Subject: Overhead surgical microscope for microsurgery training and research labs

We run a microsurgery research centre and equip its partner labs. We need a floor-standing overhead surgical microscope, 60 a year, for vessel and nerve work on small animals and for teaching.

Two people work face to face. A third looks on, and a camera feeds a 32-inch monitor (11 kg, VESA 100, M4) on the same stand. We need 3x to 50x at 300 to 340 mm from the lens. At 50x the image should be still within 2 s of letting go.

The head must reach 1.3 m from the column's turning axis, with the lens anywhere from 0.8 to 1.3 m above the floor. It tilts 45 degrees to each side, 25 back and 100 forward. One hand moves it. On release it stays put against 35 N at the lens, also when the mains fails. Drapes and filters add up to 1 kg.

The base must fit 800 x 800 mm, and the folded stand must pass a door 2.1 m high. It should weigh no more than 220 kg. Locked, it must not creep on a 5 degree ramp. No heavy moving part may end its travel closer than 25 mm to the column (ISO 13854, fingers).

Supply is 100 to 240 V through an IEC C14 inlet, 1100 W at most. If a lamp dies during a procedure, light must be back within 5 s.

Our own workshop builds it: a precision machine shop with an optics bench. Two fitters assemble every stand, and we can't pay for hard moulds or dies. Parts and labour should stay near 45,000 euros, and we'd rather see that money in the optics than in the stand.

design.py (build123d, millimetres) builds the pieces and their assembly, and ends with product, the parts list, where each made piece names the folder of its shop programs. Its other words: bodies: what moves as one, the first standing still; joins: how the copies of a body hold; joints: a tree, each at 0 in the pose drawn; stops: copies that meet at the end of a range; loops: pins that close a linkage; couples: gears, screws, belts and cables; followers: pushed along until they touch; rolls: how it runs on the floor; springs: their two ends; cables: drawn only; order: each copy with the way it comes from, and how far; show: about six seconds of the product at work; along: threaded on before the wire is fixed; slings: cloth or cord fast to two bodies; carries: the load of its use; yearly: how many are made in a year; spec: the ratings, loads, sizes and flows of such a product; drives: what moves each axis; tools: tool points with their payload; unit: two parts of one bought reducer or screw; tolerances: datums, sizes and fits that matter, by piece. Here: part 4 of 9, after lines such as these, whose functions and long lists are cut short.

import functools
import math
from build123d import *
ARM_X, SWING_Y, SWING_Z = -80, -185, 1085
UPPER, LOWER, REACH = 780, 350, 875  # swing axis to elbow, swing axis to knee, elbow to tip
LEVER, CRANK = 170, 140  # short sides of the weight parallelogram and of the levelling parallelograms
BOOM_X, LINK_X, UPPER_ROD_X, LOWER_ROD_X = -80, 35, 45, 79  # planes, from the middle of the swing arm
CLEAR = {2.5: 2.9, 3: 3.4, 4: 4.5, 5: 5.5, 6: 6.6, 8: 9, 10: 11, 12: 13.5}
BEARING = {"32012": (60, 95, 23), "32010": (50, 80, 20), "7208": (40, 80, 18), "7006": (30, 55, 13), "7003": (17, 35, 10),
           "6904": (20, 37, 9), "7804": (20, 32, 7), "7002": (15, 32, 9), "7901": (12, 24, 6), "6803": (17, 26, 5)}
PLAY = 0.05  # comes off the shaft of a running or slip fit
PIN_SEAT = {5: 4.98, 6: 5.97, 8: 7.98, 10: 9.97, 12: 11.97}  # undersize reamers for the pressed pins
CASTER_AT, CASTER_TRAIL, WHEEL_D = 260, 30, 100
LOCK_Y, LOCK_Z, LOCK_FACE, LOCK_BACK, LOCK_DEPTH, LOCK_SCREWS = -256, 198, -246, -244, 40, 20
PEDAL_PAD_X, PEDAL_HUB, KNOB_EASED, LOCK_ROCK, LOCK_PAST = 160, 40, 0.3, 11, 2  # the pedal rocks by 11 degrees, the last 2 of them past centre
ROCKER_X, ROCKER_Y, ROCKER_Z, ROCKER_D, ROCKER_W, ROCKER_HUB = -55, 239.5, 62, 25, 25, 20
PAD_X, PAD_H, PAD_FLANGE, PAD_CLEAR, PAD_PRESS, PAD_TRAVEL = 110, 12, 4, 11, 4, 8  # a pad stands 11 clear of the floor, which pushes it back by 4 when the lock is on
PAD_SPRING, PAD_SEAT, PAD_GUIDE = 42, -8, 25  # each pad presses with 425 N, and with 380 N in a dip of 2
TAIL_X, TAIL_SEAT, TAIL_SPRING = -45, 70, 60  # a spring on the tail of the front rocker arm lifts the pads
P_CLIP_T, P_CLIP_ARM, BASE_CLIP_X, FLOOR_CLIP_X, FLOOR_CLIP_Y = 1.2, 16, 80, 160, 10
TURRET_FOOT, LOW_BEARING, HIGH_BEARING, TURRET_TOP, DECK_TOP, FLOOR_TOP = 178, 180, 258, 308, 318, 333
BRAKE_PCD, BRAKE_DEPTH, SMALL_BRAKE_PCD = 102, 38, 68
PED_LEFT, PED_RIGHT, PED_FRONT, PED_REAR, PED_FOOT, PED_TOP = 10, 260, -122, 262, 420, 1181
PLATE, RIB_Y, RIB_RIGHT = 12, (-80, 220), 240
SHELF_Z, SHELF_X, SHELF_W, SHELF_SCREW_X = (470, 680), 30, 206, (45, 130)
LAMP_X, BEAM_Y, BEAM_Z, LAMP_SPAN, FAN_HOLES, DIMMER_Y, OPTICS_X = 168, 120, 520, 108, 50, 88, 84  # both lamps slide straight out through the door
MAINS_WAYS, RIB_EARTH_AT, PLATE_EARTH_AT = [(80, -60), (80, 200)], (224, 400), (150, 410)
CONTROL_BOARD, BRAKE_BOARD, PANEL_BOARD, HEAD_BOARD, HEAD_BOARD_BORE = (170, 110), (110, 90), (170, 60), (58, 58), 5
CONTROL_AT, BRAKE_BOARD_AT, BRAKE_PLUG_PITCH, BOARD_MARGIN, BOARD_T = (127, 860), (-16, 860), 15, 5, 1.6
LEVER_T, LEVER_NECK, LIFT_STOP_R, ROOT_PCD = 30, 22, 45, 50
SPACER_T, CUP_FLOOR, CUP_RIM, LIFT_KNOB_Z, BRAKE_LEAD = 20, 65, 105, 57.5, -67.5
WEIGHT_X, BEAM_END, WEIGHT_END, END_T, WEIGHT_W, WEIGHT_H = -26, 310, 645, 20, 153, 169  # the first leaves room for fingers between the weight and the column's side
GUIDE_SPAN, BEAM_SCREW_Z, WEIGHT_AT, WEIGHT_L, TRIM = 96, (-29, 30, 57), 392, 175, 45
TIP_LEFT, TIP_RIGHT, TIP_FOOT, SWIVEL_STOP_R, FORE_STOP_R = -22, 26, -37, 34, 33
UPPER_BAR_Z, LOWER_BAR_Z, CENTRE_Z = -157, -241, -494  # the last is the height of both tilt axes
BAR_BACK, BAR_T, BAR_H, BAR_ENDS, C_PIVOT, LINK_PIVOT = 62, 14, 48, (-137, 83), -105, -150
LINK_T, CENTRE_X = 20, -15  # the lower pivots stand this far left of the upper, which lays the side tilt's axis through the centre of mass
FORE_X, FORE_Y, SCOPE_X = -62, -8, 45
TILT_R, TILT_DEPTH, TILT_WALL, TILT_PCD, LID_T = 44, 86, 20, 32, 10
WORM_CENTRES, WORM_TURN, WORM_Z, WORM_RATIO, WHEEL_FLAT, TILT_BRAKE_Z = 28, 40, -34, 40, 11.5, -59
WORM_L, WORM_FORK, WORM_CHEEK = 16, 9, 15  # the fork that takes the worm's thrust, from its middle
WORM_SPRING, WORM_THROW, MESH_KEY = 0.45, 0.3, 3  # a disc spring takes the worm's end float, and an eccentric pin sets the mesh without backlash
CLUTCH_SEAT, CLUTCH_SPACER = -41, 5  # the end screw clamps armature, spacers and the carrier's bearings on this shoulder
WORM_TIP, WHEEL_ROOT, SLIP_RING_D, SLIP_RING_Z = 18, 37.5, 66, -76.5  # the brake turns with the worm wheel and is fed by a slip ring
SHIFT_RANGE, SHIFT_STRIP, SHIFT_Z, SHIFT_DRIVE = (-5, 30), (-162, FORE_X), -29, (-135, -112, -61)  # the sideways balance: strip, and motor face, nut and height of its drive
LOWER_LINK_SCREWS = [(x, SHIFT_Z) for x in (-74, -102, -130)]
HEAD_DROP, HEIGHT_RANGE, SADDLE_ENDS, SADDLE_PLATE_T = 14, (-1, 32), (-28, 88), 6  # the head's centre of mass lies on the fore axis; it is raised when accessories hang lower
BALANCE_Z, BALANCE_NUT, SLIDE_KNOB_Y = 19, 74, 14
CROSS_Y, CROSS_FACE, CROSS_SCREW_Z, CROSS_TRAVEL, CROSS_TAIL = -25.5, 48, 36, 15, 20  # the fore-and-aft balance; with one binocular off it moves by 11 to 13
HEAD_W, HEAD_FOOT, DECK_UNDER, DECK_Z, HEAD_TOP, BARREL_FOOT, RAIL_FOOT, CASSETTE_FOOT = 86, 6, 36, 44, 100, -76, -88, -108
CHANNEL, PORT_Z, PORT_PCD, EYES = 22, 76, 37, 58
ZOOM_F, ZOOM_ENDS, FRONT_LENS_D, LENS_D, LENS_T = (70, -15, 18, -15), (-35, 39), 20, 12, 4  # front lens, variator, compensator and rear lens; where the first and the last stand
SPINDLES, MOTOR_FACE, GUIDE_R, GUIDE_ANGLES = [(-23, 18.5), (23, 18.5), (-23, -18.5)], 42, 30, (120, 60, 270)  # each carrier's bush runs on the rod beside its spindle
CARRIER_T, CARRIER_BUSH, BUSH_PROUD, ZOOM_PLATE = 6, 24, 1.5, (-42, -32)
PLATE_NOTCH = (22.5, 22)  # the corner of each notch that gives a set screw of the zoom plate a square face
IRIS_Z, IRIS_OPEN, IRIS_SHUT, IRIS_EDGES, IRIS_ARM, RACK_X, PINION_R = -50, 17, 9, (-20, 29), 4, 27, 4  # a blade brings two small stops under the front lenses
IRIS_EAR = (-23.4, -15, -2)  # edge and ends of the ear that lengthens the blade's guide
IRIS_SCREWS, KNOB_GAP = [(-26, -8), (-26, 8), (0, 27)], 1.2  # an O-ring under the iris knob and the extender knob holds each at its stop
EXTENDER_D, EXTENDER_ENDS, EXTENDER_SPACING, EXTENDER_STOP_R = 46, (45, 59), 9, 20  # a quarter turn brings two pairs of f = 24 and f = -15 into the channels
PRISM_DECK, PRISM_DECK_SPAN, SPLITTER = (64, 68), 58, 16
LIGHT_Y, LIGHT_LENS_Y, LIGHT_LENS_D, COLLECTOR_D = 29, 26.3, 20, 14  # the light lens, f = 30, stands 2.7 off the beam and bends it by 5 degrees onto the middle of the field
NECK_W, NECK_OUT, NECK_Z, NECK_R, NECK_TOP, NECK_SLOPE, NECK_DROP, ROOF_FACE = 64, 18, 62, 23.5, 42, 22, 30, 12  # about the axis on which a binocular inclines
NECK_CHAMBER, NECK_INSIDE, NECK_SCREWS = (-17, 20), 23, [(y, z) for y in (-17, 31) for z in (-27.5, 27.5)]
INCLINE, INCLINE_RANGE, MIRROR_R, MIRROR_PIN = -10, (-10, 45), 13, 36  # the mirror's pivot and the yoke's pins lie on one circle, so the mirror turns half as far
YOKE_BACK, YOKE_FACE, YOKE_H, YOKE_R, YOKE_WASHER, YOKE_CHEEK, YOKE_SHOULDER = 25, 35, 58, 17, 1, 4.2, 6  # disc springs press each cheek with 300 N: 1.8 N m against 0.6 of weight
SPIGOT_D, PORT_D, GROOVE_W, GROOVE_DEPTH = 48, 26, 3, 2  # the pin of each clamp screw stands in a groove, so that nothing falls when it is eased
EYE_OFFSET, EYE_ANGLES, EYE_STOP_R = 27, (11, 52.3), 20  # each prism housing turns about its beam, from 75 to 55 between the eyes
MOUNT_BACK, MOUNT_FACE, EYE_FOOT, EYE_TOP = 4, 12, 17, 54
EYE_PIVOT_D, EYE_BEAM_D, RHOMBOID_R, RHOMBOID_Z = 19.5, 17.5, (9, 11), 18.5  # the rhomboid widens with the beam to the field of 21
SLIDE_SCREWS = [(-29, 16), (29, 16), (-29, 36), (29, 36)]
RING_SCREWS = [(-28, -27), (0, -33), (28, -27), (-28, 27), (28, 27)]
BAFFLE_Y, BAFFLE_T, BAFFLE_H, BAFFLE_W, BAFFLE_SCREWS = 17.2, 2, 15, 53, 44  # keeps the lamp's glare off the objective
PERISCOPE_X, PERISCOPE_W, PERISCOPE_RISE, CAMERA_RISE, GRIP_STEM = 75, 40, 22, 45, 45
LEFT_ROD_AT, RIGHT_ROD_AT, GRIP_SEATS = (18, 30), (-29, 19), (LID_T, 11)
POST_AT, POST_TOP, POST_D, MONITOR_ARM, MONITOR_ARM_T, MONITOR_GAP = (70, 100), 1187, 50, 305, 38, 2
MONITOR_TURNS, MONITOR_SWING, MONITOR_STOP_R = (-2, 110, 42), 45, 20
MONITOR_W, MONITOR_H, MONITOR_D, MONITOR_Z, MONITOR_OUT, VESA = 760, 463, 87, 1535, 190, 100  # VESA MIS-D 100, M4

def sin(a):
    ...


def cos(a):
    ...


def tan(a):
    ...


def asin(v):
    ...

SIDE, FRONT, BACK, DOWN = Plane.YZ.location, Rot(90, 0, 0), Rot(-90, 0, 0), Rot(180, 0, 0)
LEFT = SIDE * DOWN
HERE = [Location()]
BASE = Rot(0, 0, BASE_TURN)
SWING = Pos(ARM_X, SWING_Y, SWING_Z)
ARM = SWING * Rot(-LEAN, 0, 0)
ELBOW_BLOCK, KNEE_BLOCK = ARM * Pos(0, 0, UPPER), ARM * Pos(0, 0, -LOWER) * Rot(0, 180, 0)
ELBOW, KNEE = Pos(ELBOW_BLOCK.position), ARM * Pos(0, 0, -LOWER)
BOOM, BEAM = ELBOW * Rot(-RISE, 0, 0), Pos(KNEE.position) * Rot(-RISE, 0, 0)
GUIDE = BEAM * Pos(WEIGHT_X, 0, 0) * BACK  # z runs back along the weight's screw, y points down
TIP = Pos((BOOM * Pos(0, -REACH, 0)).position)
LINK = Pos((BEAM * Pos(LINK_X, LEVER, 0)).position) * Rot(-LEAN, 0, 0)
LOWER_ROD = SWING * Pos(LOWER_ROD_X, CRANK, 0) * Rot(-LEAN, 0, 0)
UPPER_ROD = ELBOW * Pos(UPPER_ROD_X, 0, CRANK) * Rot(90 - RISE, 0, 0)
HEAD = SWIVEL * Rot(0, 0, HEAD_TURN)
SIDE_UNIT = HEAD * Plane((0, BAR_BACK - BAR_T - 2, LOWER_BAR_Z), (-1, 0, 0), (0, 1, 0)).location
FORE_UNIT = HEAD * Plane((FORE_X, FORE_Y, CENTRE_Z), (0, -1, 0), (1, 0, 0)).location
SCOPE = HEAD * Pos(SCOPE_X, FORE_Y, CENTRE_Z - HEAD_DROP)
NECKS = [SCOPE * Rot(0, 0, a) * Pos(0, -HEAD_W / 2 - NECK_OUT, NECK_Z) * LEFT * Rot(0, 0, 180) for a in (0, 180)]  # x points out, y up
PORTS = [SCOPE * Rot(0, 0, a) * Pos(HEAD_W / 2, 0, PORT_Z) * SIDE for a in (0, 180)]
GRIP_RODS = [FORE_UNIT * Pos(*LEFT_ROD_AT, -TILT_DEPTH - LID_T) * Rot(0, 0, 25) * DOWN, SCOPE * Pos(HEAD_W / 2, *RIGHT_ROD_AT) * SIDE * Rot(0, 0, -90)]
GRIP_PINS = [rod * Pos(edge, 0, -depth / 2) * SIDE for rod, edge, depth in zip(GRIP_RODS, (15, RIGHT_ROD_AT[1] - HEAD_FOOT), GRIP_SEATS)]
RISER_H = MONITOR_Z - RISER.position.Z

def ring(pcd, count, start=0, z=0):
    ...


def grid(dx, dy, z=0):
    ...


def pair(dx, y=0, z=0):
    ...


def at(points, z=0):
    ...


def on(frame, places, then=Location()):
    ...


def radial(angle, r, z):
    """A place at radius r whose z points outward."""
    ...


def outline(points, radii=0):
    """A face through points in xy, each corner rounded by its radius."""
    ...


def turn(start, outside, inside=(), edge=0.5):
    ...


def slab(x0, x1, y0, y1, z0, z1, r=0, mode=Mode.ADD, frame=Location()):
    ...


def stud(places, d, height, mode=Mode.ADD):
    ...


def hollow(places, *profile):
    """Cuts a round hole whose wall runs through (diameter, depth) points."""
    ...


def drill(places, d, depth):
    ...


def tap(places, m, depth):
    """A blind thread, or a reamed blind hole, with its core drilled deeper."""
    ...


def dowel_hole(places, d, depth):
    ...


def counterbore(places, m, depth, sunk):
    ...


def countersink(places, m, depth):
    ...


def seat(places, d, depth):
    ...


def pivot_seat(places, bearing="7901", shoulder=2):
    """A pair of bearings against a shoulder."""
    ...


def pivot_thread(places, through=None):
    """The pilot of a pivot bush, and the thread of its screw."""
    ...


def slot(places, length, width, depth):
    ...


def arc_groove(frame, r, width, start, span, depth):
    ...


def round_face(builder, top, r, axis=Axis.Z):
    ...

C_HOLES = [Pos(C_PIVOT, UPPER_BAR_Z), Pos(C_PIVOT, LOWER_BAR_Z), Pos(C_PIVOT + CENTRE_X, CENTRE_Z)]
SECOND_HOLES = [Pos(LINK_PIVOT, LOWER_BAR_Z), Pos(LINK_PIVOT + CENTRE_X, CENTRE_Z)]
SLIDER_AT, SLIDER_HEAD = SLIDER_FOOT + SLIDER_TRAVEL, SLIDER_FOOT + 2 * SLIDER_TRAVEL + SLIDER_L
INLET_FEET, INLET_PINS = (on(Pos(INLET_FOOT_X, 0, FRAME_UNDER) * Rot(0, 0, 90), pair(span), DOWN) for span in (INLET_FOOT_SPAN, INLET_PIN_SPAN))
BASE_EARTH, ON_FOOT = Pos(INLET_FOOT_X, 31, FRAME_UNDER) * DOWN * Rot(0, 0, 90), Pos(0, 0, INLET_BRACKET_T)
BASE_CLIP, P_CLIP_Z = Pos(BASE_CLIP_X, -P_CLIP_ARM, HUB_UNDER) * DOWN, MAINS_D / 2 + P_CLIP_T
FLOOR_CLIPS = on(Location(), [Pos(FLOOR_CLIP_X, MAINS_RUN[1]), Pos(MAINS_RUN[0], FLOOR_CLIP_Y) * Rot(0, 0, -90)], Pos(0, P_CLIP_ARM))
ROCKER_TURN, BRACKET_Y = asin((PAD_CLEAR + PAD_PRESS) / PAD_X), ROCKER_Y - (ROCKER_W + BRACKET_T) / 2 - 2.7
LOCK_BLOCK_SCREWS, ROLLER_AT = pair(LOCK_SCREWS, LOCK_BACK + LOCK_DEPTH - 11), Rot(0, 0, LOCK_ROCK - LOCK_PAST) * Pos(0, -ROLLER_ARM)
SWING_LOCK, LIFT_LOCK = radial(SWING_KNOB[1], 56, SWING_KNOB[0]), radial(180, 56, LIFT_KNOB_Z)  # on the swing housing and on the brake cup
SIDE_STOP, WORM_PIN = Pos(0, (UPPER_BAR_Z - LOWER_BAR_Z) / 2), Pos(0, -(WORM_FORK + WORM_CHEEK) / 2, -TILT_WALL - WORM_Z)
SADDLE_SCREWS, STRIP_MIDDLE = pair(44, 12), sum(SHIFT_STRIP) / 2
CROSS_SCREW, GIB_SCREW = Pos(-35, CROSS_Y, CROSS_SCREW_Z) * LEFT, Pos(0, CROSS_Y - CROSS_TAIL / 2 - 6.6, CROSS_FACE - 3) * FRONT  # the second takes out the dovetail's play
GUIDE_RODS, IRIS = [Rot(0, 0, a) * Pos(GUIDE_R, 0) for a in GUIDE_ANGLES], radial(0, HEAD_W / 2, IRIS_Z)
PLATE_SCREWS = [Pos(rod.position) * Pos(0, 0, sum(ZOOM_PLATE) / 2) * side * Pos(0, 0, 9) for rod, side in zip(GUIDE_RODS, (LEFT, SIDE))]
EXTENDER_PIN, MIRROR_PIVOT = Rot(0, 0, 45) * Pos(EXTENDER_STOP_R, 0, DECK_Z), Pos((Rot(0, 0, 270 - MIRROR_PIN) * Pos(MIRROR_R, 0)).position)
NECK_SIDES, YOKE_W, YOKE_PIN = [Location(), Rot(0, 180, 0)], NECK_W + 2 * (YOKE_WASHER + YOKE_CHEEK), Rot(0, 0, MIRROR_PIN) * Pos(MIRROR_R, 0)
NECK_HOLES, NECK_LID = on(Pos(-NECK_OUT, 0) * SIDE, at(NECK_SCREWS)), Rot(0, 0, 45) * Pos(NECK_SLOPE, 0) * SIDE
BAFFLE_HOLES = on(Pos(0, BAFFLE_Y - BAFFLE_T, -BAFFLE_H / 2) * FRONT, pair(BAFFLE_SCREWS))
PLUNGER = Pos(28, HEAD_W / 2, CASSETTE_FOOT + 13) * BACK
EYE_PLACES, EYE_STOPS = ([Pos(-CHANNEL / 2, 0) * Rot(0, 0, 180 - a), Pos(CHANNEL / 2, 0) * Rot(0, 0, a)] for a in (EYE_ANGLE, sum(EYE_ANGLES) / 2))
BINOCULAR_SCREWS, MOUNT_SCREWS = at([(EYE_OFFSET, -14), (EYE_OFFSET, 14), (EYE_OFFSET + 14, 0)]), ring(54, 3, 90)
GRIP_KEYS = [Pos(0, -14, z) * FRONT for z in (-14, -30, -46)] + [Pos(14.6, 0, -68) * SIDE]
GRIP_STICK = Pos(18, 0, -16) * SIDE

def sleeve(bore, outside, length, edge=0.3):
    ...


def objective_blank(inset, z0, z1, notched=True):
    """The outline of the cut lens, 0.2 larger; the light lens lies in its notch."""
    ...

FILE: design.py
def make_motor_block():
    with BuildPart() as p:
        plan = [(-7, -WORM_CHEEK), (7, -WORM_CHEEK), (7, WORM_FORK + 3), (14, 17), (14, 48), (-22, 48), (-22, 26), (-7, WORM_FORK + 3)]
        extrude(Pos(0, 0, -14) * outline(plan, [2, 2, 4.5, 2, 2, 2, 2, 4.5]), 14 - TILT_WALL - WORM_Z)
        slab(-8, 8, -WORM_FORK - WORM_SPRING, WORM_FORK, -14, WORM_TIP / 2 + 0.6, mode=Mode.SUBTRACT)
        drill([Pos(0, 48) * BACK], 22, 28)
        drill([Pos(0, 48) * BACK], 8, 48 + WORM_CHEEK)
        dowel_hole([WORM_PIN], 3, 6)
        hollow([Pos(-17, y, -14) * DOWN for y in (31, 43)], (8, 0), (8, 6), (5, 6), (5, 28))  # wide, so that the block can follow the eccentric pin
        drill([Pos(-22, 37) * LEFT], 4, 14)
    return p.part


def bar(places):
    """Seen from the front, from its back face."""
    slab(*BAR_ENDS, -BAR_H / 2, BAR_H / 2, 0, BAR_T, 3)
    for middle, length in ((-66, 46), (47, 18)):
        slot([Pos(middle, y, BAR_T) for y in (-7, 7)], length, 5, BAR_T)
    pivot_thread([Pos(x, 0) * DOWN for x in places], BAR_T)


def make_upper_bar():
    with BuildPart() as p:
        bar([C_PIVOT])
        pivot_seat([DOWN])
    return p.part


def make_lower_bar():
    with BuildPart() as p:
        slab(LINK_PIVOT - 13, BAR_ENDS[0] + 20, -13, 13, 0, BAR_T, 12)
        bar([C_PIVOT, LINK_PIVOT])
        fillet(p.edges().filter_by(Axis.Z).filter_by(lambda e: abs(e.center().X - BAR_ENDS[0]) < 0.1 and abs(e.center().Y) < 15), 3.5)
        seat([Pos(0, 0, BAR_T)], 44, 6)
        drill(ring(TILT_PCD, 4, 45, BAR_T), CLEAR[5], BAR_T)
    return p.part


def make_c_arm():
    corners = [(-126, -136, 20), (-126, -208, 12), (-188, -216, 70), (-240, -282, 80), (-241, -396, 70), (-176, -507, 40), (-99, -517, 20), (-99, -472, 12),
               (-134, -463, 30), (-181, -385, 50), (-181, -290, 36), (-84, -282, 18), (-84, -136, 20)]
    with BuildPart() as p:
        extrude(outline([c[:2] for c in corners], [c[2] for c in corners]), LINK_T)
        round_face(p, True, 2)
        pivot_seat(on(Location(), C_HOLES, DOWN), "7002")
        extrude(outline([(-132, -220), (-184, -226), (-231, -285), (-232, -393), (-172, -492), (-142, -474), (-190, -388), (-190, -280), (-132, -274)],
                        [7, 55, 66, 56, 7, 7, 60, 46, 7]), LINK_T - 5, mode=Mode.SUBTRACT)
    return p.part


def make_second_link():
    corners = [(-150, -225, 0), (-200, -226, 50), (-226, -290, 60), (-226, -376, 70), (-180, -500, 0), (-151, -487, 0), (-196, -368, 50), (-196, -282, 20), (-182, -257, 8), (-150, -257, 0)]
    with BuildPart() as p:
        extrude(outline([c[:2] for c in corners], [c[2] for c in corners]), LINK_T)
        stud(SECOND_HOLES, 42, LINK_T)
        fillet(p.edges(Select.NEW).filter_by(Axis.Z), 6)
        round_face(p, True, 2)
        with BuildPart(mode=Mode.SUBTRACT):
            slab(-240, -120, CENTRE_Z - 30, LOWER_BAR_Z + 30, 0, LINK_T - BAR_T)
            stud(SECOND_HOLES, 42, LINK_T, Mode.SUBTRACT)
        pivot_seat(on(Location(), SECOND_HOLES, DOWN), "7002")
    return p.part


def dovetail(width, depth, play=0):
    """A 60 degree dovetail in xy that widens from its throat on y = 0 toward -y."""
    half = width / 2 - play
    return outline([(-half, 0), (-half - depth * tan(30), -depth), (half + depth * tan(30), -depth), (half, 0)])


def make_lower_link():
    left, right, (face, nut_x, drive) = LINK_PIVOT + CENTRE_X - 14, FORE_X + SHIFT_RANGE[0], SHIFT_DRIVE
    with BuildPart() as p:
        extrude(outline([(left, 16), (left, drive + 11), (face, drive + 11), (face, drive - 11), (right, drive - 11), (right, 16)], [6, 3, 2.5, 2, 2, 6]), BAR_T)
        slab(face, right, drive - 11, drive + 8.5, -4, 0, 2)
        extrude(Pos(left, SHIFT_Z, BAR_T) * SIDE * dovetail(24, 6), right - left, mode=Mode.SUBTRACT)
        pivot_thread([Pos(x + CENTRE_X, 0) * DOWN for x in (C_PIVOT, LINK_PIVOT)], BAR_T)
        slab(nut_x + SHIFT_RANGE[0] - 5, nut_x + SHIFT_RANGE[1] + 5, drive - 5.5, drive + 5.5, -4, BAR_T, 4.5, Mode.SUBTRACT)  # its ends stop the slide
        drill([Pos(face, drive, 5) * LEFT], 10, 18)
    return p.part


STRIP_SCREWS = at([(0, STRIP_MIDDLE - x) for x, _ in LOWER_LINK_SCREWS], -5.5)


def make_shift_strip():
    length = SHIFT_STRIP[1] - SHIFT_STRIP[0]
    with BuildPart() as p:
        extrude(Pos(0, length / 2) * FRONT * dovetail(24, 5.5, PLAY), length)
        countersink(on(Location(), STRIP_SCREWS, DOWN), 5, 5.5)
    return p.part


# ---- Head
def make_saddle():
    top, foot = SADDLE_ENDS
    with BuildPart() as p:
        slab(-30, 30, top, foot, 2, 30)
        extrude(Pos(0, top, 30) * FRONT * dovetail(36, 6), top - foot, mode=Mode.SUBTRACT)
        slab(-5.5, 5.5, BALANCE_NUT - HEIGHT_RANGE[1] - 5.5, foot + 10, BALANCE_Z - 5.3, 30, 5.5, Mode.SUBTRACT)
        seat([Pos(0, 0, 2) * DOWN], 44, 6)
        counterbore(ring(TILT_PCD, 4, 45, 24), 5, 16, 7)
        drill([Pos(30, SLIDE_KNOB_Y, 27) * SIDE], 4, 14)
        tap(on(Pos(0, top) * FRONT, SADDLE_SCREWS) + on(Pos(0, foot) * FRONT, SADDLE_SCREWS, DOWN), 4, 12)
        dowel_hole([Pos(0, FORE_STOP_R, 2) * DOWN], PIN_SEAT[6], 11)
    return p.part


def make_saddle_cap():  # with the foot plate it shuts the head's slide in
    with BuildPart() as p:
        slab(-30, 30, 2, 29.7, 0, SADDLE_PLATE_T, 2)
        countersink(on(Pos(0, 0, SADDLE_PLATE_T), SADDLE_SCREWS), 4, SADDLE_PLATE_T)
    return p.part


def make_saddle_foot():
    with BuildPart() as p:
        slab(-30, 30, 2, 48, -SADDLE_PLATE_T, 0, 2)
        countersink(on(Pos(0, 0, -SADDLE_PLATE_T), SADDLE_SCREWS, DOWN), 4, SADDLE_PLATE_T)
        drill([Pos(0, BALANCE_Z)], 6.1, SADDLE_PLATE_T)
    return p.part


def make_head_slide():
    face, back = 30, Pos(0, CROSS_Y, 30)
    top, foot = (end + travel - HEAD_DROP for end, travel in zip(SADDLE_ENDS, HEIGHT_RANGE[::-1]))
    with BuildPart() as p:
        slab(-35, 35, -43, foot, face, CROSS_FACE, 4)
        extrude(Pos(0, top, face) * FRONT * dovetail(36, 5.5, PLAY), top - foot)
        extrude(Pos(-35, CROSS_Y, CROSS_FACE) * SIDE * dovetail(CROSS_TAIL, 6), 70, mode=Mode.SUBTRACT)
        slab(-CROSS_TRAVEL - 5, CROSS_TRAVEL + 5, -5.5, 5.5, 0, 13, 4.5, Mode.SUBTRACT, back)  # its ends stop the cross slide
        slab(-31, -26, -9, 9, 0, 13, 2.45, Mode.SUBTRACT, back)  # for the screw's collar
        drill([CROSS_SCREW], 6.1, 60)
        drill([GIB_SCREW * Pos(0, 0, 0.9)], 4, 10)
        dowel_hole([Pos(0, BALANCE_NUT - HEAD_DROP, face - 5.5) * DOWN], 10, 11.5)
    return p.part


def make_cross_slide():
    head = SCOPE_X - HEAD_W / 2 - FORE_X
    with BuildPart() as p:
        slab(-36, 36, -43, -8, CROSS_FACE, head, 4)
        extrude(Pos(-20, CROSS_Y, CROSS_FACE) * SIDE * dovetail(CROSS_TAIL, 5.5, PLAY), 40)
        counterbore(on(Pos(0, 0, CROSS_FACE) * DOWN, at(SLIDE_SCREWS)), 5, head - CROSS_FACE, 10)
        dowel_hole([Pos(0, CROSS_Y, CROSS_FACE - 5.5) * DOWN], 10, 10.5)
    return p.part


def make_head_body():
    half, deck, under = HEAD_W / 2, Pos(0, 0, DECK_Z), Pos(0, 0, DECK_UNDER)
    with BuildPart() as p:
        slab(-half, half, -half, half, HEAD_FOOT, HEAD_TOP, 7)
        seat([Pos(0, 0, HEAD_FOOT) * DOWN], 78, 5)
        drill([Pos(0, 0, HEAD_FOOT) * DOWN], 74, DECK_UNDER - HEAD_FOOT)
        slab(-35, 35, -35, 35, DECK_Z, HEAD_TOP, 9, Mode.SUBTRACT)
        slab(-19.5, 19.5, -half, half, NECK_Z + NECK_DROP - 8, HEAD_TOP, mode=Mode.SUBTRACT)
        hollow(on(under, pair(CHANNEL), DOWN), (LENS_D, 0), (LENS_D, LENS_T + 1), (LENS_D - 2, LENS_T + 1), (LENS_D - 2, 8))
        drill(on(deck, GUIDE_RODS), CLEAR[3], 8)
        drill(on(under, GUIDE_RODS, DOWN), 6, 4)
        hollow(on(deck, at(SPINDLES)), (12.5, 0), (12.5, DECK_Z - MOTOR_FACE), (8, DECK_Z - MOTOR_FACE), (8, 8))
        drill([deck], 4.1, 8)
        drill(on(deck, pair(PRISM_DECK_SPAN)), 3, 8)
        dowel_hole([EXTENDER_PIN], 3, 5)
        tap([SCOPE.inverse() * neck * hole for neck in NECKS for hole in NECK_HOLES], 3, 6)
        for port in PORTS:
            drill([SCOPE.inverse() * port], 18, 9)
            drill(on(SCOPE.inverse() * port, ring(PORT_PCD, 2)), 3, 9)
        tap([Pos(-half, y, z) * LEFT for y, z in SLIDE_SCREWS], 5, 10)
        seat([SCOPE.inverse() * GRIP_RODS[1]], 14, GRIP_SEATS[1])
        dowel_hole([SCOPE.inverse() * GRIP_PINS[1]], 4, 26)
        tap(ring(104, 4, 45, HEAD_TOP), 3, 8)
    return p.part


def make_head_lid():
    half = HEAD_W / 2
    with BuildPart() as p:
        slab(-half, half, -half, half, 0, 14, 7)
        round_face(p, True, 3)
        slab(-33, 33, -33, 33, 0, 11, 8, Mode.SUBTRACT)
        stud(grid(*(size - 2 * BOARD_MARGIN for size in HEAD_BOARD), 6), 8, 5)
        drill(on(Pos(0, 0, 6) * DOWN, grid(*(size - 2 * BOARD_MARGIN for size in HEAD_BOARD))), 4, 5.5)
        counterbore(ring(104, 4, 45, 14), 3, 14, 6)
        drill([Pos(0, 0, 14)], 4.3, 3)
        slab(-half, -30, -3.1, 3.1, 0, 6.2, mode=Mode.SUBTRACT)  # ways of the harness and of the right grip's lead
        slab(30, half, -2.1, 2.1, 0, 4.2, mode=Mode.SUBTRACT)
    return p.part


def make_barrel():
    with BuildPart() as p:
        turn(BARREL_FOOT, [(HEAD_W, HEAD_FOOT), (78 - PLAY, HEAD_FOOT + 4)], [(74, HEAD_FOOT + 4)])
        drill([radial(90, HEAD_W / 2, BARREL_FOOT + 16)], 12, 8)
        drill([IRIS], 4.1, 8)
    return p.part


def make_lens_guide():
    top = DECK_UNDER + 4
    with BuildPart() as p:
        stud([Pos(0, 0, BARREL_FOOT)], 6, top - BARREL_FOOT)
        tap([Pos(0, 0, BARREL_FOOT) * DOWN, Pos(0, 0, top)], 3, 10)
    return p.part


def carrier(lenses, d, bush, fork):
    """A disc with its lens seats, the seat of its bush on one rod and its fork on another."""
    top = Pos(0, 0, CARRIER_T / 2)
    stud([top * DOWN], 72, CARRIER_T)
    slot([top * fork * Pos(6, 0)], 20, 6.06, CARRIER_T)
    drill(on(top, lenses), d - 2, CARRIER_T)
    seat(on(top, lenses), d, CARRIER_T - 1)
    seat([top * bush], 8, CARRIER_T)
    drill(on(top, at(SPINDLES + [(-SPINDLES[2][0], SPINDLES[2][1])])), 5, CARRIER_T)


def make_zoom_carrier():  # turned over, it carries the compensators
    with BuildPart() as p:
        carrier(pair(CHANNEL), LENS_D, GUIDE_RODS[0], GUIDE_RODS[2])
        slot([GUIDE_RODS[1] * Pos(5, 0, CARRIER_T / 2)], 21, 11, CARRIER_T)  # the neighbour's bush and collar pass here
    return p.part


def make_focus_carrier():
    with BuildPart() as p:
        carrier(HERE, 42, GUIDE_RODS[2], GUIDE_RODS[1])
        slot([GUIDE_RODS[0] * Pos(5, 0, CARRIER_T / 2)], 17, 7, CARRIER_T)
        slab(-7, 7, 22.5, 50, -CARRIER_T, CARRIER_T, 4, Mode.SUBTRACT)  # room for the light guide
        slab(23.5, 50, -6, 6, -CARRIER_T, CARRIER_T, 3, Mode.SUBTRACT)  # and for the iris pinion
    return p.part


def make_zoom_plate():  # holds the front lenses and guides the iris blade; it is set along two rods for a sharp image through the zoom
    foot, top, thick = ZOOM_PLATE[0], Pos(0, 0, ZOOM_PLATE[1]), ZOOM_PLATE[1] - ZOOM_PLATE[0]
    with BuildPart() as p:
        stud([Pos(0, 0, foot)], 73, thick)
        hollow(on(top, pair(CHANNEL)), (FRONT_LENS_D, 0), (FRONT_LENS_D, 6), (IRIS_OPEN, 6), (IRIS_OPEN, thick))
        drill(on(top, GUIDE_RODS[:2]), 6, thick)
        slot([top * GUIDE_RODS[2] * Pos(5, 0)], 20, 10, thick)
        drill(on(top, at(SPINDLES)), 3.5, thick)
        slab(IRIS_EDGES[0] - 0.1, IRIS_EDGES[1] + 0.1, -1.5 * IRIS_OPEN, IRIS_ARM + IRIS_OPEN, foot, foot + 0.7, 1.6, Mode.SUBTRACT)  # its ends stop the blade
        slab(IRIS_EAR[0] - 0.1, 0, IRIS_EAR[1] - 1.5, IRIS_EAR[2] + IRIS_OPEN + 1.5, foot, foot + 0.7, 1.6, Mode.SUBTRACT)
        drill(on(top, at(IRIS_SCREWS)), 3, thick)
        for side in (-1, 1):
            slab(side * PLATE_NOTCH[0], side * 40, PLATE_NOTCH[1], 40, *ZOOM_PLATE, 2, Mode.SUBTRACT)
        drill(PLATE_SCREWS, 3, 9)
    return p.part


def make_iris_blade():
    (left, right), (ear, back, front), near, far = IRIS_EDGES, IRIS_EAR, -IRIS_OPEN / 2, -1.5 * IRIS_OPEN
    with BuildPart() as p:
        corners = [(left, far), (right - 4, far), (right, far + 4), (right, IRIS_ARM), (RACK_X - 2, IRIS_ARM), (RACK_X - 2, near), (left, near), (left, front), (ear, front), (ear, back), (left, back)]
        extrude(outline(corners, [2, 2, 1, 1.8, 1, 1, 1, 0.5, 0.5, 0.5, 0]), 0.5)
        drill(pair(CHANNEL, -IRIS_OPEN, 0.5), IRIS_SHUT, 0.5)
    return p.part


def make_iris_cover():
    with BuildPart() as p:
        extrude(outline([(-19, -24), (24, -24), (24, 15), (5, 15), (5, 31), (-5, 31), (-5, 15), (-30, 15), (-30, -14), (-19, -14)], 2), 0.8)
        drill(pair(CHANNEL, 0, 0.8), IRIS_OPEN, 0.8)
        drill(at(IRIS_SCREWS, 0.8), CLEAR[3], 0.8)
    return p.part


def make_extender_turret():
    foot, top = EXTENDER_ENDS
    sunk = (top - foot - EXTENDER_SPACING + LENS_T) / 2
    with BuildPart() as p:
        turn(DECK_Z + 0.1, [(8, foot), (EXTENDER_D, top), (8, PRISM_DECK[0])], edge=0.2)
        drill([Pos(0, 0, PRISM_DECK[0])], 3.97, PRISM_DECK[0] - DECK_Z)
        drill(pair(CHANNEL, 0, top), LENS_D, top - foot)
        hollow(ring(CHANNEL, 2, 90, top), (LENS_D, 0), (LENS_D, sunk), (LENS_D - 2, sunk), (LENS_D - 2, top - foot - sunk), (LENS_D, top - foot - sunk), (LENS_D, top - foot))
        arc_groove(Pos(0, 0, foot) * DOWN, EXTENDER_STOP_R, 3.1, -45, 90, 2.5)  # its ends stop the turret
    return p.part


def make_extender_shaft():
    with BuildPart() as p:
        stud([Pos(0, 0, DECK_UNDER + 2)], 4, 86)
    return p.part


def make_prism_deck():
    top, thick = Pos(0, 0, PRISM_DECK[1]), PRISM_DECK[1] - PRISM_DECK[0]
    with BuildPart() as p:
        slab(PLAY - 35, 35 - PLAY, -11, 11, *PRISM_DECK, 2)
        drill(on(top, pair(CHANNEL)), 13, thick)
        drill([top], 4.1, thick)
        counterbore(on(top, pair(PRISM_DECK_SPAN)), 3, thick, 2)
    return p.part


def cassette_outline():
    half = HEAD_W / 2
    return outline([(-half, -half), (half, -half), (half, half), (-half, half)], [half, half, 2, 2])


def make_objective_rail():
    with BuildPart() as p:
        extrude(Pos(0, 0, RAIL_FOOT) * cassette_outline(), BARREL_FOOT - RAIL_FOOT)
        stud([Pos(0, 0, BARREL_FOOT)], 74 - PLAY, 3)
        extrude(Pos(0, -50, RAIL_FOOT) * BACK * dovetail(70, 4), 100, mode=Mode.SUBTRACT)
        top = Pos(0, 0, BARREL_FOOT + 3)
        drill([top], 42, 12)
        hollow([top * Pos(0, LIGHT_Y)], (COLLECTOR_D, 0), (COLLECTOR_D, 6), (COLLECTOR_D - 1.5, 6), (COLLECTOR_D - 1.5, 12))
        drill(on(top, GUIDE_RODS), 6, 3)
        countersink(on(Pos(0, 0, RAIL_FOOT + 4), GUIDE_RODS, DOWN), 3, 8)
        drill(on(top, at(SPINDLES)), 3.1, 6)
        drill([Pos(-39.5, 34, BARREL_FOOT)], 3, 12)
    return p.part


def make_cassette():
    with BuildPart() as p:
        extrude(Pos(0, 0, CASSETTE_FOOT) * cassette_outline(), RAIL_FOOT + 4 - 0.5 - CASSETTE_FOOT)
        with BuildPart(mode=Mode.SUBTRACT):
            slab(-50, 50, -50, 50, RAIL_FOOT, RAIL_FOOT + 5)
            extrude(Pos(0, -50, RAIL_FOOT) * BACK * dovetail(70, 5, PLAY), 100, mode=Mode.SUBTRACT)
        add(objective_blank(0, CASSETTE_FOOT, CASSETTE_FOOT + 12), mode=Mode.SUBTRACT)
        add(objective_blank(2, CASSETTE_FOOT, RAIL_FOOT + 4), mode=Mode.SUBTRACT)
        hollow([Pos(0, LIGHT_LENS_Y, CASSETTE_FOOT) * DOWN], (LIGHT_LENS_D, 0), (LIGHT_LENS_D, 6), (LIGHT_LENS_D - 2, 6), (LIGHT_LENS_D - 2, 24))
        for y, d in ((-4.5, 2.5), (0, 3.5), (4.5, 2.5)):
            drill([Pos(-13, LIGHT_LENS_Y + y, CASSETTE_FOOT) * DOWN], d, 3)
        slab(36, 50, 22, 50, CASSETTE_FOOT, CASSETTE_FOOT + 0.5, 2.1, Mode.SUBTRACT)  # the seam of the latch's cover
        tap([PLUNGER], 4, 10)
        tap(on(Pos(0, 0, CASSETTE_FOOT), at(RING_SCREWS), DOWN), 2.5, 7)
        drill([Pos(-39.5, 34, RAIL_FOOT)], CLEAR[3], 20)
        tap([Pos(HEAD_W / 2, 33, CASSETTE_FOOT + 10) * SIDE], 3, 7)
    return p.part


def make_objective_ring():
    with BuildPart() as p:
        turn(-18, [(88, -14), (85, -7), (88, -5), (85, -2), (88, 0)], edge=0.4)
        revolve(Plane.XZ * outline([(42.5, -18), (44, -18), (44, -16.5)]), Axis.Z, mode=Mode.SUBTRACT)
        add(objective_blank(2, -18, 0, notched=False), mode=Mode.SUBTRACT)
        slab(-16, 16, 5, 38, -18, 0, 4.5, Mode.SUBTRACT)
        counterbore(on(Pos(0, 0, -18), at(RING_SCREWS), DOWN), 2.5, 18, 12)
        drill(BAFFLE_HOLES, 3, 25)  # tapped from the rim
    return p.part


def make_light_baffle():
    inner = LIGHT_LENS_D + 0.6
    with BuildPart() as p:
        stud([Pos(0, LIGHT_LENS_Y, -BAFFLE_H)], inner + 2 * BAFFLE_T, BAFFLE_H)
        slab(-BAFFLE_W / 2, BAFFLE_W / 2, BAFFLE_Y, 50, -BAFFLE_H, 0, mode=Mode.SUBTRACT)
        slab(-BAFFLE_W / 2, BAFFLE_W / 2, BAFFLE_Y - BAFFLE_T, BAFFLE_Y, -BAFFLE_H, 0)
        stud([Pos(0, LIGHT_LENS_Y, -BAFFLE_H)], inner, BAFFLE_H, Mode.SUBTRACT)
        countersink(BAFFLE_HOLES, 3, BAFFLE_T)
    return p.part


def make_latch():
    with BuildPart() as p:
        slab(-9, 9, -9, 9, 0, 9, 3)
        add(Pos(0, -10, 22) * BACK * Solid.make_cylinder(15, 20), mode=Mode.SUBTRACT)
        counterbore([Pos(0, 0, 9)], 3, 9, 6)
    return p.part


def make_neck():
    """Seen from the side: the beams come in at the upper left, fall through the roof prisms onto the mirror and leave by the drum."""
    half, slope = NECK_W / 2, NECK_SLOPE / sin(45)
    with BuildPart() as p:
        extrude(outline([(-NECK_OUT, -NECK_R), (NECK_R, -NECK_R), (NECK_R, slope - NECK_R), (slope - NECK_TOP, NECK_TOP), (-NECK_OUT, NECK_TOP)], [0, NECK_R, 10, 0, 0]), half, both=True)
        slab(*NECK_CHAMBER, -NECK_INSIDE, NECK_INSIDE, -NECK_OUT, NECK_R, 3.1, Mode.SUBTRACT, SIDE)
        slab(0, NECK_DROP + 9, -20.5, 20.5, -ROOF_FACE, NECK_R, 4.1, Mode.SUBTRACT, SIDE)
        drill([Pos(-ROOF_FACE, NECK_DROP, z) * SIDE for z in (-CHANNEL / 2, CHANNEL / 2)], 15, NECK_OUT - ROOF_FACE)
        hollow(on(Location(), NECK_HOLES, Pos(0, 0, 45)), (6, 0), (6, 38), (CLEAR[3], 38), (CLEAR[3], 45))
        drill([Pos(0, 0, half)], 5, NECK_W)
        drill([MIRROR_PIVOT * Pos(0, 0, half)], 4, NECK_W)
        arc_groove(Pos(0, 0, half), MIRROR_R, 3.1, MIRROR_PIN + INCLINE_RANGE[0], INCLINE_RANGE[1] - INCLINE_RANGE[0], NECK_W)  # its ends stop the yoke
    return p.part


def make_neck_cover():
    half = NECK_W / 2
    with BuildPart() as p:
        extrude(outline([(8.5, -half), (16, -half), (16, -24), (37, -24), (37, 24), (16, 24), (16, half), (8.5, half)], 1), 1.5)
    return p.part

def make_mirror_carrier():  # about its pivot; the forks of its two ears take the yoke's pins
    seat_x, half = MIRROR_R - 2.2, NECK_INSIDE - PLAY
    with BuildPart() as p:
        extrude(outline([(-5.4, 0), (seat_x - 1, -13), (seat_x + 1, -13), (28.5, -4), (28.5, 4), (seat_x + 1, 13), (seat_x - 1, 13)], [3.5, 1, 1, 1, 1, 1, 1]), half, both=True)
        slab(seat_x, 30, -14, 14, -20.1, 20.1, mode=Mode.SUBTRACT)
        slab(23.3, 30, -1.52, 1.52, -half, half, mode=Mode.SUBTRACT)
        drill([Pos(0, 0, half)], 4.03, 2 * half)
    return p.part


def make_yoke():
    half, inner, tip = YOKE_H / 2, NECK_W / 2 + YOKE_WASHER, YOKE_R / sin(45)
    with BuildPart() as p:
        extrude(outline([(YOKE_FACE, -half), (YOKE_FACE, half), (half - tip, half), (-tip, 0), (half - tip, -half)], [2, 2, 6, YOKE_R, 6]), YOKE_W / 2, both=True)
        slab(-tip, YOKE_BACK, -half, half, -inner, inner, mode=Mode.SUBTRACT)
        seat([Pos(YOKE_FACE, 0) * SIDE], SPIGOT_D, YOKE_FACE - YOKE_BACK)
        drill([Pos(0, 0, YOKE_W / 2)], 6, YOKE_W)
        drill([YOKE_PIN * Pos(0, 0, YOKE_W / 2)], 3, YOKE_W)
        drill([Pos(YOKE_FACE - 5, 0, -YOKE_W / 2) * DOWN], 4, 16)
    return p.part


def make_yoke_visor():  # shuts the neck's drum under the yoke
    with BuildPart() as p:
        extrude(outline([(YOKE_BACK, -SPIGOT_D / 2 - 0.5), (YOKE_BACK, -YOKE_H / 2), (-1.3, -NECK_R - 3), (-1.3, -15), (15.5, -15)]), NECK_W / 2 + 0.5, both=True)
        drill([Pos(0, 0, NECK_W)], 2 * NECK_R + 2, 2 * NECK_W)
    return p.part


def grooved(d, middle, end):
    """The steps of a spigot whose groove lies about z = middle."""
    return [(d - PLAY, middle - GROOVE_W / 2), (d - 2 * GROOVE_DEPTH, middle + GROOVE_W / 2), (d - PLAY, end)]


def make_mount_ring():
    with BuildPart() as p:
        turn(-9.5, [*grooved(SPIGOT_D, -5, 0), (60, MOUNT_BACK)], [(40, MOUNT_BACK)], 0.3)
        drill(on(Pos(0, 0, MOUNT_BACK), MOUNT_SCREWS), 3, MOUNT_BACK)
    return p.part


def make_binocular_mount():
    face, thick = Pos(0, 0, MOUNT_FACE), MOUNT_FACE - MOUNT_BACK
    with BuildPart() as p:
        extrude(Pos(0, 0, MOUNT_BACK) * outline([(-59, -31), (59, -31), (59, 14), (28, 42), (-28, 42), (-59, 14)], [14, 14, 20, 30, 30, 20]), thick)
        round_face(p, True, 2)
        drill(on(face, pair(CHANNEL)), EYE_PIVOT_D, thick)
        slot([Pos(0, 0, MOUNT_BACK) * DOWN], 2 * CHANNEL + 0.4, CHANNEL + 0.4, 5)
        counterbore(on(face, MOUNT_SCREWS), 3, thick, 3.5)
        drill(on(face, EYE_STOPS, Pos(EYE_STOP_R, 0)), 3, thick)
    return p.part


def make_eye_pivot():  # the hollow pivot of a prism housing; its flange squeezes the friction ring
    with BuildPart() as p:
        turn(MOUNT_BACK + 1.2, [(CHANNEL - 0.4, MOUNT_BACK + 4.2), (EYE_PIVOT_D - PLAY, MOUNT_FACE), (19 - PLAY, EYE_FOOT)], [(EYE_BEAM_D, EYE_FOOT)], 0.1)
    return p.part


def eye_outline(near=CHANNEL / 2 - 0.2, far=19):
    """Round the beam and round the eyepiece."""
    a = 90 + asin((far - near) / EYE_OFFSET)
    ends = [(x + r * cos(a), side * r * sin(a)) for x, r in ((0, near), (EYE_OFFSET, far)) for side in (1, -1)]
    return Face(Wire([Edge.make_three_point_arc(ends[0], (-near, 0), ends[1]), Edge.make_line(ends[1], ends[3]),
                      Edge.make_three_point_arc(ends[3], (EYE_OFFSET + far, 0), ends[2]), Edge.make_line(ends[2], ends[0])]))


def make_prism_plate():
    foot, swing = Pos(0, 0, MOUNT_FACE), EYE_ANGLES[1] - EYE_ANGLES[0]
    with BuildPart() as p:
        extrude(foot * eye_outline(), EYE_FOOT - MOUNT_FACE, dir=(0, 0, 1))
        drill([foot * DOWN], 19, EYE_FOOT - MOUNT_FACE)
        countersink(on(foot, BINOCULAR_SCREWS, DOWN), 3, EYE_FOOT - MOUNT_FACE)
        arc_groove(foot * DOWN, EYE_STOP_R, 3.1, -swing / 2, swing, 2.5)  # its ends stop the housing
    return p.part


def make_binocular_body():
    with BuildPart() as p:
        extrude(Pos(0, 0, EYE_FOOT) * eye_outline(), EYE_TOP - EYE_FOOT, dir=(0, 0, 1))
        round_face(p, True, 2)
        extrude(Pos(0, 0, EYE_FOOT) * eye_outline(*(r + 2 * PLAY for r in RHOMBOID_R)), EYE_TOP - 12 - EYE_FOOT, dir=(0, 0, 1), mode=Mode.SUBTRACT)
        seat([Pos(EYE_OFFSET, 0, EYE_TOP)], 30, 12)
        tap(on(Pos(0, 0, EYE_FOOT), BINOCULAR_SCREWS, DOWN), 3, 8)
        drill([Pos(EYE_OFFSET + 19, 0, EYE_TOP - 6) * SIDE], 4, 6)
    return p.part


def make_port_ring():
    shoulder = PERISCOPE_X - HEAD_W / 2
    with BuildPart() as p:
        turn(0, [(45, 4), (30, shoulder), *grooved(PORT_D, shoulder + 4, shoulder + 7.5)], [(18, shoulder + 7.5)], 0.3)
        drill(ring(PORT_PCD, 2, 0, 4), CLEAR[3], 4)
    return p.part


PERISCOPE_SCREWS = [(20, -15.5), (28, PERISCOPE_RISE + 16)]


def make_periscope():
    """Seen from the front: light comes in at the lower left and leaves at the upper right."""
    with BuildPart() as p:
        extrude(periscope_outline(), 19, both=True)
        left, right, top = 9, PERISCOPE_W / 2 + ROOF_FACE + 0.2, PERISCOPE_RISE + 12.5
        extrude(Pos(0, 0, -19) * outline([(left, -12), (right, -12), (right, top), (left, top)], [6, 6, 4.1, 8]), 28, mode=Mode.SUBTRACT)
        for face in (LEFT, Pos(PERISCOPE_W, PERISCOPE_RISE) * SIDE):
            seat([face], PORT_D, 8)
            drill([face], 16, 14)
        drill(at([(4, 0), (PERISCOPE_W - 4, PERISCOPE_RISE)], 19), 4, 8)
        tap(on(Pos(0, 0, -19), at(PERISCOPE_SCREWS), DOWN), 3, 8)
    return p.part


def periscope_outline():
    top = PERISCOPE_RISE + 20
    return outline([(0, -19), (PERISCOPE_W, -19), (PERISCOPE_W, top), (16, top), (0, top - 18)], [2, 10, 2, 8, 8])


def make_periscope_cover():
    with BuildPart() as p:
        extrude(periscope_outline(), 1.5)
        drill(at(PERISCOPE_SCREWS, 1.5), CLEAR[3], 1.5)
    return p.part


def make_viewer_knuckle():
    with BuildPart() as p:
        turn(-7.5, [*grooved(PORT_D, -4, 0), (44, 32)], [(18, 22), (32, 32)], 0.5)
    return p.part


def make_viewer_ring():
    with BuildPart() as p:
        turn(23, [(32.08, 32), (43, 50), (38.08, 55)], [(24, 55)])
    return p.part


def make_viewer_tube():
    with BuildPart() as p:
        turn(50, [(42, 64), (SPIGOT_D + 8, 78)], [(38, 68), (SPIGOT_D, 78)])
        drill([radial(0, SPIGOT_D / 2 + 4, 73)], 4, 6)
    return p.part


def grip_rod(depth, length):
    with BuildPart() as p:
        turn(-depth, [(14 - PLAY / 2, length)])
        drill([radial(0, 7, -depth / 2)], 4, 14)
    return p.part


def make_left_grip_rod():
    return grip_rod(GRIP_SEATS[0], 32)


def make_right_grip_rod():
    return grip_rod(GRIP_SEATS[1], 71)


def make_grip_clamp():
    with BuildPart() as p:
        extrude(Pos(0, -13) * BACK * outline([(0, -13), (GRIP_STEM + 13, -13), (GRIP_STEM + 13, 13), (0, 13)], [3, 12, 12, 3]), 26)
        seat([LEFT], 14.05, 29)
        drill([Pos(GRIP_STEM, 13) * BACK], 12, 26)
        drill([Pos(14, 0, -13) * DOWN], 6, 8)
        drill([Pos(GRIP_STEM, 0, -13) * DOWN], 5, 9)
    return p.part


def make_grip_stem():
    with BuildPart() as p:
        turn(-8, [(12 - PLAY, 43)])
    return p.part


def make_grip():
    rows = [(18, 22, 16), (14, 31, 24), (4, 35, 28), (-20, 36, 28), (-45, 35, 28), (-58, 31, 27), (-70, 27, 26), (-90, 29, 29), (-112, 30, 30), (-122, 28, 28), (-127, 20, 20)]  # height, width, depth
    with BuildPart() as p:
        add(Solid.make_loft([Pos(0, 0, z) * outline([(-w / 2, -d / 2), (w / 2, -d / 2), (w / 2, d / 2), (-w / 2, d / 2)], 0.42 * d).outer_wire() for z, w, d in rows], ruled=True))
        stud([BACK], 20, 17)
        drill([Pos(0, 17) * BACK], 12.1, 25)
        hollow([Pos(0, 0, -127) * DOWN], (6, 0), (6, 3), (18, 9), (18, 118))  # hollow for the switches' leads
        hollow([Pos(-10, 0, 18)], (5, 0), (5, 25), (9, 28), (9, 40))
        drill(on(Location(), GRIP_KEYS, Pos(0, 0, 1)), 8, 9)
        drill([GRIP_STICK], 8, 12)
    return p.part


# ---- Monitor arm
JOURNAL = MONITOR_GAP + MONITOR_ARM_T - 6.3  # ends short of its cap, so that the screw draws the cap onto the arm
MONITOR_RANGES = ((-35, 25), (-2 * MONITOR_SWING, 0), (0, 2 * MONITOR_SWING))
STOP_TURN = MONITOR_TURNS[0] - MONITOR_TURNS[1] + MONITOR_SWING + 180  # the middle of an arm's groove
POST_PINS = [Rot(0, 0, MONITOR_TURNS[0] + STOP_TURN + a) * Pos(MONITOR_STOP_R, 0) for a in (MONITOR_RANGES[0][0] + MONITOR_SWING + 180, MONITOR_RANGES[0][1] - MONITOR_SWING)]
ARM_PINS = ring(2 * MONITOR_STOP_R, 2)


def make_post_block():
    left = PED_LEFT + PLATE - POST_AT[0]
    with BuildPart() as p:
        slab(left, 32, -35, 35, -50, 50, 4)
        seat([Pos(0, 0, 50)], POST_D, 100)
        tap(on(Pos(left, 0) * LEFT, grid(52, 76)), 8, 20)
        drill([Pos(left, 0) * LEFT], CLEAR[8], 30)
    return p.part


def make_post():
    with BuildPart() as p:
        turn(1040 - POST_TOP, [(POST_D - PLAY, 0), (25 - PLAY, JOURNAL)])
        tap([Pos(0, 0, JOURNAL)], 6, 14)
        tap([Pos(-POST_D / 2, 0, 1090 - POST_TOP) * LEFT], 8, 18)
        dowel_hole(POST_PINS, PIN_SEAT[6], 13)
    return p.part


def make_monitor_arm():
    thick = MONITOR_ARM_T
    with BuildPart() as p:
        slab(0, MONITOR_ARM, -20, 20, 0, thick)
        stud(at([(0, 0), (MONITOR_ARM, 0)]), 60, thick)
        fillet(p.edges().filter_by(Axis.Z).filter_by(lambda e: 19 < abs(e.center().Y) < 21), 40)
        round_face(p, True, 3)
        round_face(p, False, 3)
        for mouth in (Pos(0, 0, thick), Pos(MONITOR_ARM, 0) * DOWN):
            drill([mouth], 40, 6)
            drill([mouth], 28, thick)
        slab(45, MONITOR_ARM - 45, -10, 10, 0, 14, 9, Mode.SUBTRACT)  # cable trough
        for side in (0, 180):
            arc_groove(DOWN, MONITOR_STOP_R, 6.1, side - STOP_TURN - MONITOR_SWING, 2 * MONITOR_SWING, 4)
        dowel_hole(on(Pos(MONITOR_ARM, 0, thick), ARM_PINS), PIN_SEAT[6], 13)
    return p.part


def make_elbow_pin():
    with BuildPart() as p:
        turn(-JOURNAL, [(25 - PLAY, 0), (28.07, MONITOR_ARM_T - 6), (39.5, MONITOR_ARM_T)])
        tap([Pos(0, 0, -JOURNAL) * DOWN], 6, 14)
    return p.part


def make_swivel_cap():
    with BuildPart() as p:
        turn(0, [(39, 5)])
        countersink([Pos(0, 0, 5)], 6, 5)
    return p.part


def make_riser_foot():
    low, high = MONITOR_RANGES[2]
    pin, spare = MONITOR_TURNS[1] + 180 - MONITOR_TURNS[2], 2 * asin(0.5 / MONITOR_STOP_R)  # the grooves are 2 wider than their pins
    with BuildPart() as p:
        turn(-JOURNAL, [(25 - PLAY, 0), (56, 12), (33.6, 62)])
        tap([Pos(0, 0, -JOURNAL) * DOWN], 6, 14)
        for side in (0, 180):
            arc_groove(DOWN, MONITOR_STOP_R, 8.1, side + low - pin + spare, high - low - 2 * spare, 4)
        drill([Pos(17, 0, 40) * SIDE], 6, 34)
    return p.part


def make_riser_tube():
    with BuildPart() as p:
        turn(12, [(40, RISER_H + 28)], [(34, RISER_H + 28)], 0)
        drill([Pos(20, 0, z) * SIDE for z in (40, RISER_H)], 6, 40)
    return p.part


def make_monitor_head():
    front = MONITOR_D - MONITOR_OUT + 6
    with BuildPart() as p:
        extrude(Pos(0, 0, -28) * outline([(-28, front), (28, front), (28, 28), (-28, 28)], [2, 2, 27, 27]), 56)
        seat([Pos(0, 0, 28)], 40.05, 56)
        slab(-18, 18, front + 28, -30, -28, 28, 10, Mode.SUBTRACT)
        tap(on(Pos(0, front) * FRONT, grid(34, 34)), 6, 16)
        drill([Pos(28, 0) * SIDE], 6, 56)
    return p.part


def make_vesa_plate():
    with BuildPart() as p:
        slab(-60, 60, -60, 60, -6, 0, 10)
        drill(grid(VESA, VESA), CLEAR[4], 6)
        countersink(grid(34, 34), 6, 6)
    return p.part


def make_pad_spring():
    return sleeve(19, 26, PAD_SPRING, 0)


def make_rocker_spring():
    return sleeve(12.8, 16, TAIL_SPRING, 0)


# ---- Places that several pieces share
CASTERS = on(BASE, grid(2 * CASTER_AT, 2 * CASTER_AT))
PEDAL, ROCKER_AXIS = BASE * Pos(0, LOCK_FACE, LOCK_Z) * FRONT, BASE * Pos(ROCKER_X, 0, ROCKER_Z) * FRONT
ROLLER, STAR_KNOB, ROCKER = PEDAL * ROLLER_AT * DOWN, PEDAL * Pos(0, 0, 20 + KNOB_EASED), ROCKER_AXIS * Rot(0, 0, ROCKER_TURN)
TAIL = BASE * Pos(ROCKER_X + TAIL_X, -ROCKER_Y, TAIL_SEAT)
ROCKER_ARMS, ROCKER_BRACKETS = on(ROCKER, [Pos(0, 0, ROCKER_Y), Pos(0, 0, -ROCKER_Y)]), on(ROCKER_AXIS, [Location(), Rot(0, 180, 0)], Pos(0, 0, BRACKET_Y))
PADS = on(Location(), ROCKER_ARMS, Pos(PAD_X, PAD_SEAT) * BACK)
MAIN_OUTSIDE, MAIN_INSIDE = Pos(PED_LEFT, 0, 0) * SIDE, Pos(PED_LEFT + PLATE, 0, 0) * SIDE
SWING_AXIS, ARM_AXIS, BOOM_AXIS, BEAM_AXIS, TIP_AXIS = (frame * SIDE for frame in (SWING, ARM, BOOM, BEAM, TIP))
BOOM_PLANE, CRANK_PLANE = BOOM_AXIS * Pos(0, 0, BOOM_X), ELBOW * SIDE * Pos(0, 0, 56)
SWING_BRAKE, KNEE_BRAKE = Pos(0, 0, 245), KNEE_BLOCK * SIDE * Pos(0, 0, CUP_RIM)
LOCK_KNOBS = {"swing": SWING_AXIS * SWING_LOCK * Pos(0, 0, 45), "lift": KNEE_BLOCK * SIDE * LIFT_LOCK * Pos(0, 0, 13)}
BRAKE_SCREWS, SMALL_BRAKE_SCREWS = ring(BRAKE_PCD, 4, 45, 6), ring(SMALL_BRAKE_PCD, 4, 45)
SELECTOR = Pos(LAMP_X, BEAM_Y, SHELF_Z[0] - 2)
DIMMER, LIGHT_PORT = (Pos(OPTICS_X - 0.75, y, BEAM_Z) * SIDE for y in (DIMMER_Y, BEAM_Y))
FRAME_EARTHS = [Pos(RIB_EARTH_AT[0], RIB_Y[0] + PLATE / 2, RIB_EARTH_AT[1]) * BACK, MAIN_INSIDE * Pos(*PLATE_EARTH_AT) * Rot(0, 0, -90)]
P_CLIPS = [BASE * BASE_CLIP, *on(Pos(0, 0, FLOOR_TOP), FLOOR_CLIPS)]
MAINS_SCREWS = on(BASE, INLET_FEET, ON_FOOT) + on(Location(), P_CLIPS, Pos(0, 0, 2 * P_CLIP_T))
WEIGHT, REAR_PLATE, SLIDER = GUIDE * Pos(0, 0, WEIGHT_AT), GUIDE * Pos(0, 0, WEIGHT_END) * Rot(0, 180, 0), ARM * Pos(0, 0, SLIDER_AT)
LINK_ENDS, LOWER_ENDS, UPPER_ENDS = ([rod, rod * Pos(0, 0, length) * DOWN] for rod, length in ((LINK, LOWER + UPPER), (LOWER_ROD, UPPER), (UPPER_ROD, REACH)))
LINK_PIVOTS = [axis * Pos(LEVER, 0, LEVER_T / 2) for axis in (BEAM_AXIS, BOOM_AXIS)]
CRANK_PIVOT = BOOM_AXIS * Pos(0, 0, 54)
LOWER_PIVOTS = [MAIN_OUTSIDE * Pos(SWING_Y + CRANK, SWING_Z) * DOWN, CRANK_PLANE * Pos(CRANK, 0, BAR_T)]
UPPER_PIVOTS = [CRANK_PLANE * Pos(0, CRANK) * DOWN, TIP_AXIS * Pos(0, CRANK, TIP_RIGHT)]
BARS = HEAD * Pos(0, BAR_BACK) * FRONT
CLUTCH_BEARINGS = [Pos(0, 0, CLUTCH_SEAT - BEARING["6803"][2] - k * (BEARING["6803"][2] + CLUTCH_SPACER)) for k in (0, 1)]
TILT_UNITS = [SIDE_UNIT, FORE_UNIT]
STRIP, SHIFT_MOTOR_FACE = BARS * Pos(STRIP_MIDDLE, CENTRE_Z + SHIFT_Z, BAR_T) * Rot(0, 0, 90), BARS * Pos(SHIFT_DRIVE[0], CENTRE_Z + SHIFT_DRIVE[2], 5) * SIDE
SLIDE, SADDLE_PLATES = FORE_UNIT * Pos(0, HEAD_DROP), [FORE_UNIT * Pos(0, y) * FRONT for y in SADDLE_ENDS]
BALANCE_SCREW = SADDLE_PLATES[1] * Pos(0, BALANCE_Z, -SADDLE_PLATE_T) * DOWN
BAR_PIVOT = SIDE_UNIT * Pos(0, UPPER_BAR_Z - LOWER_BAR_Z)
C_PIVOTS, SECOND_PIVOTS = on(BARS, C_HOLES, DOWN), on(BARS, SECOND_HOLES, DOWN)
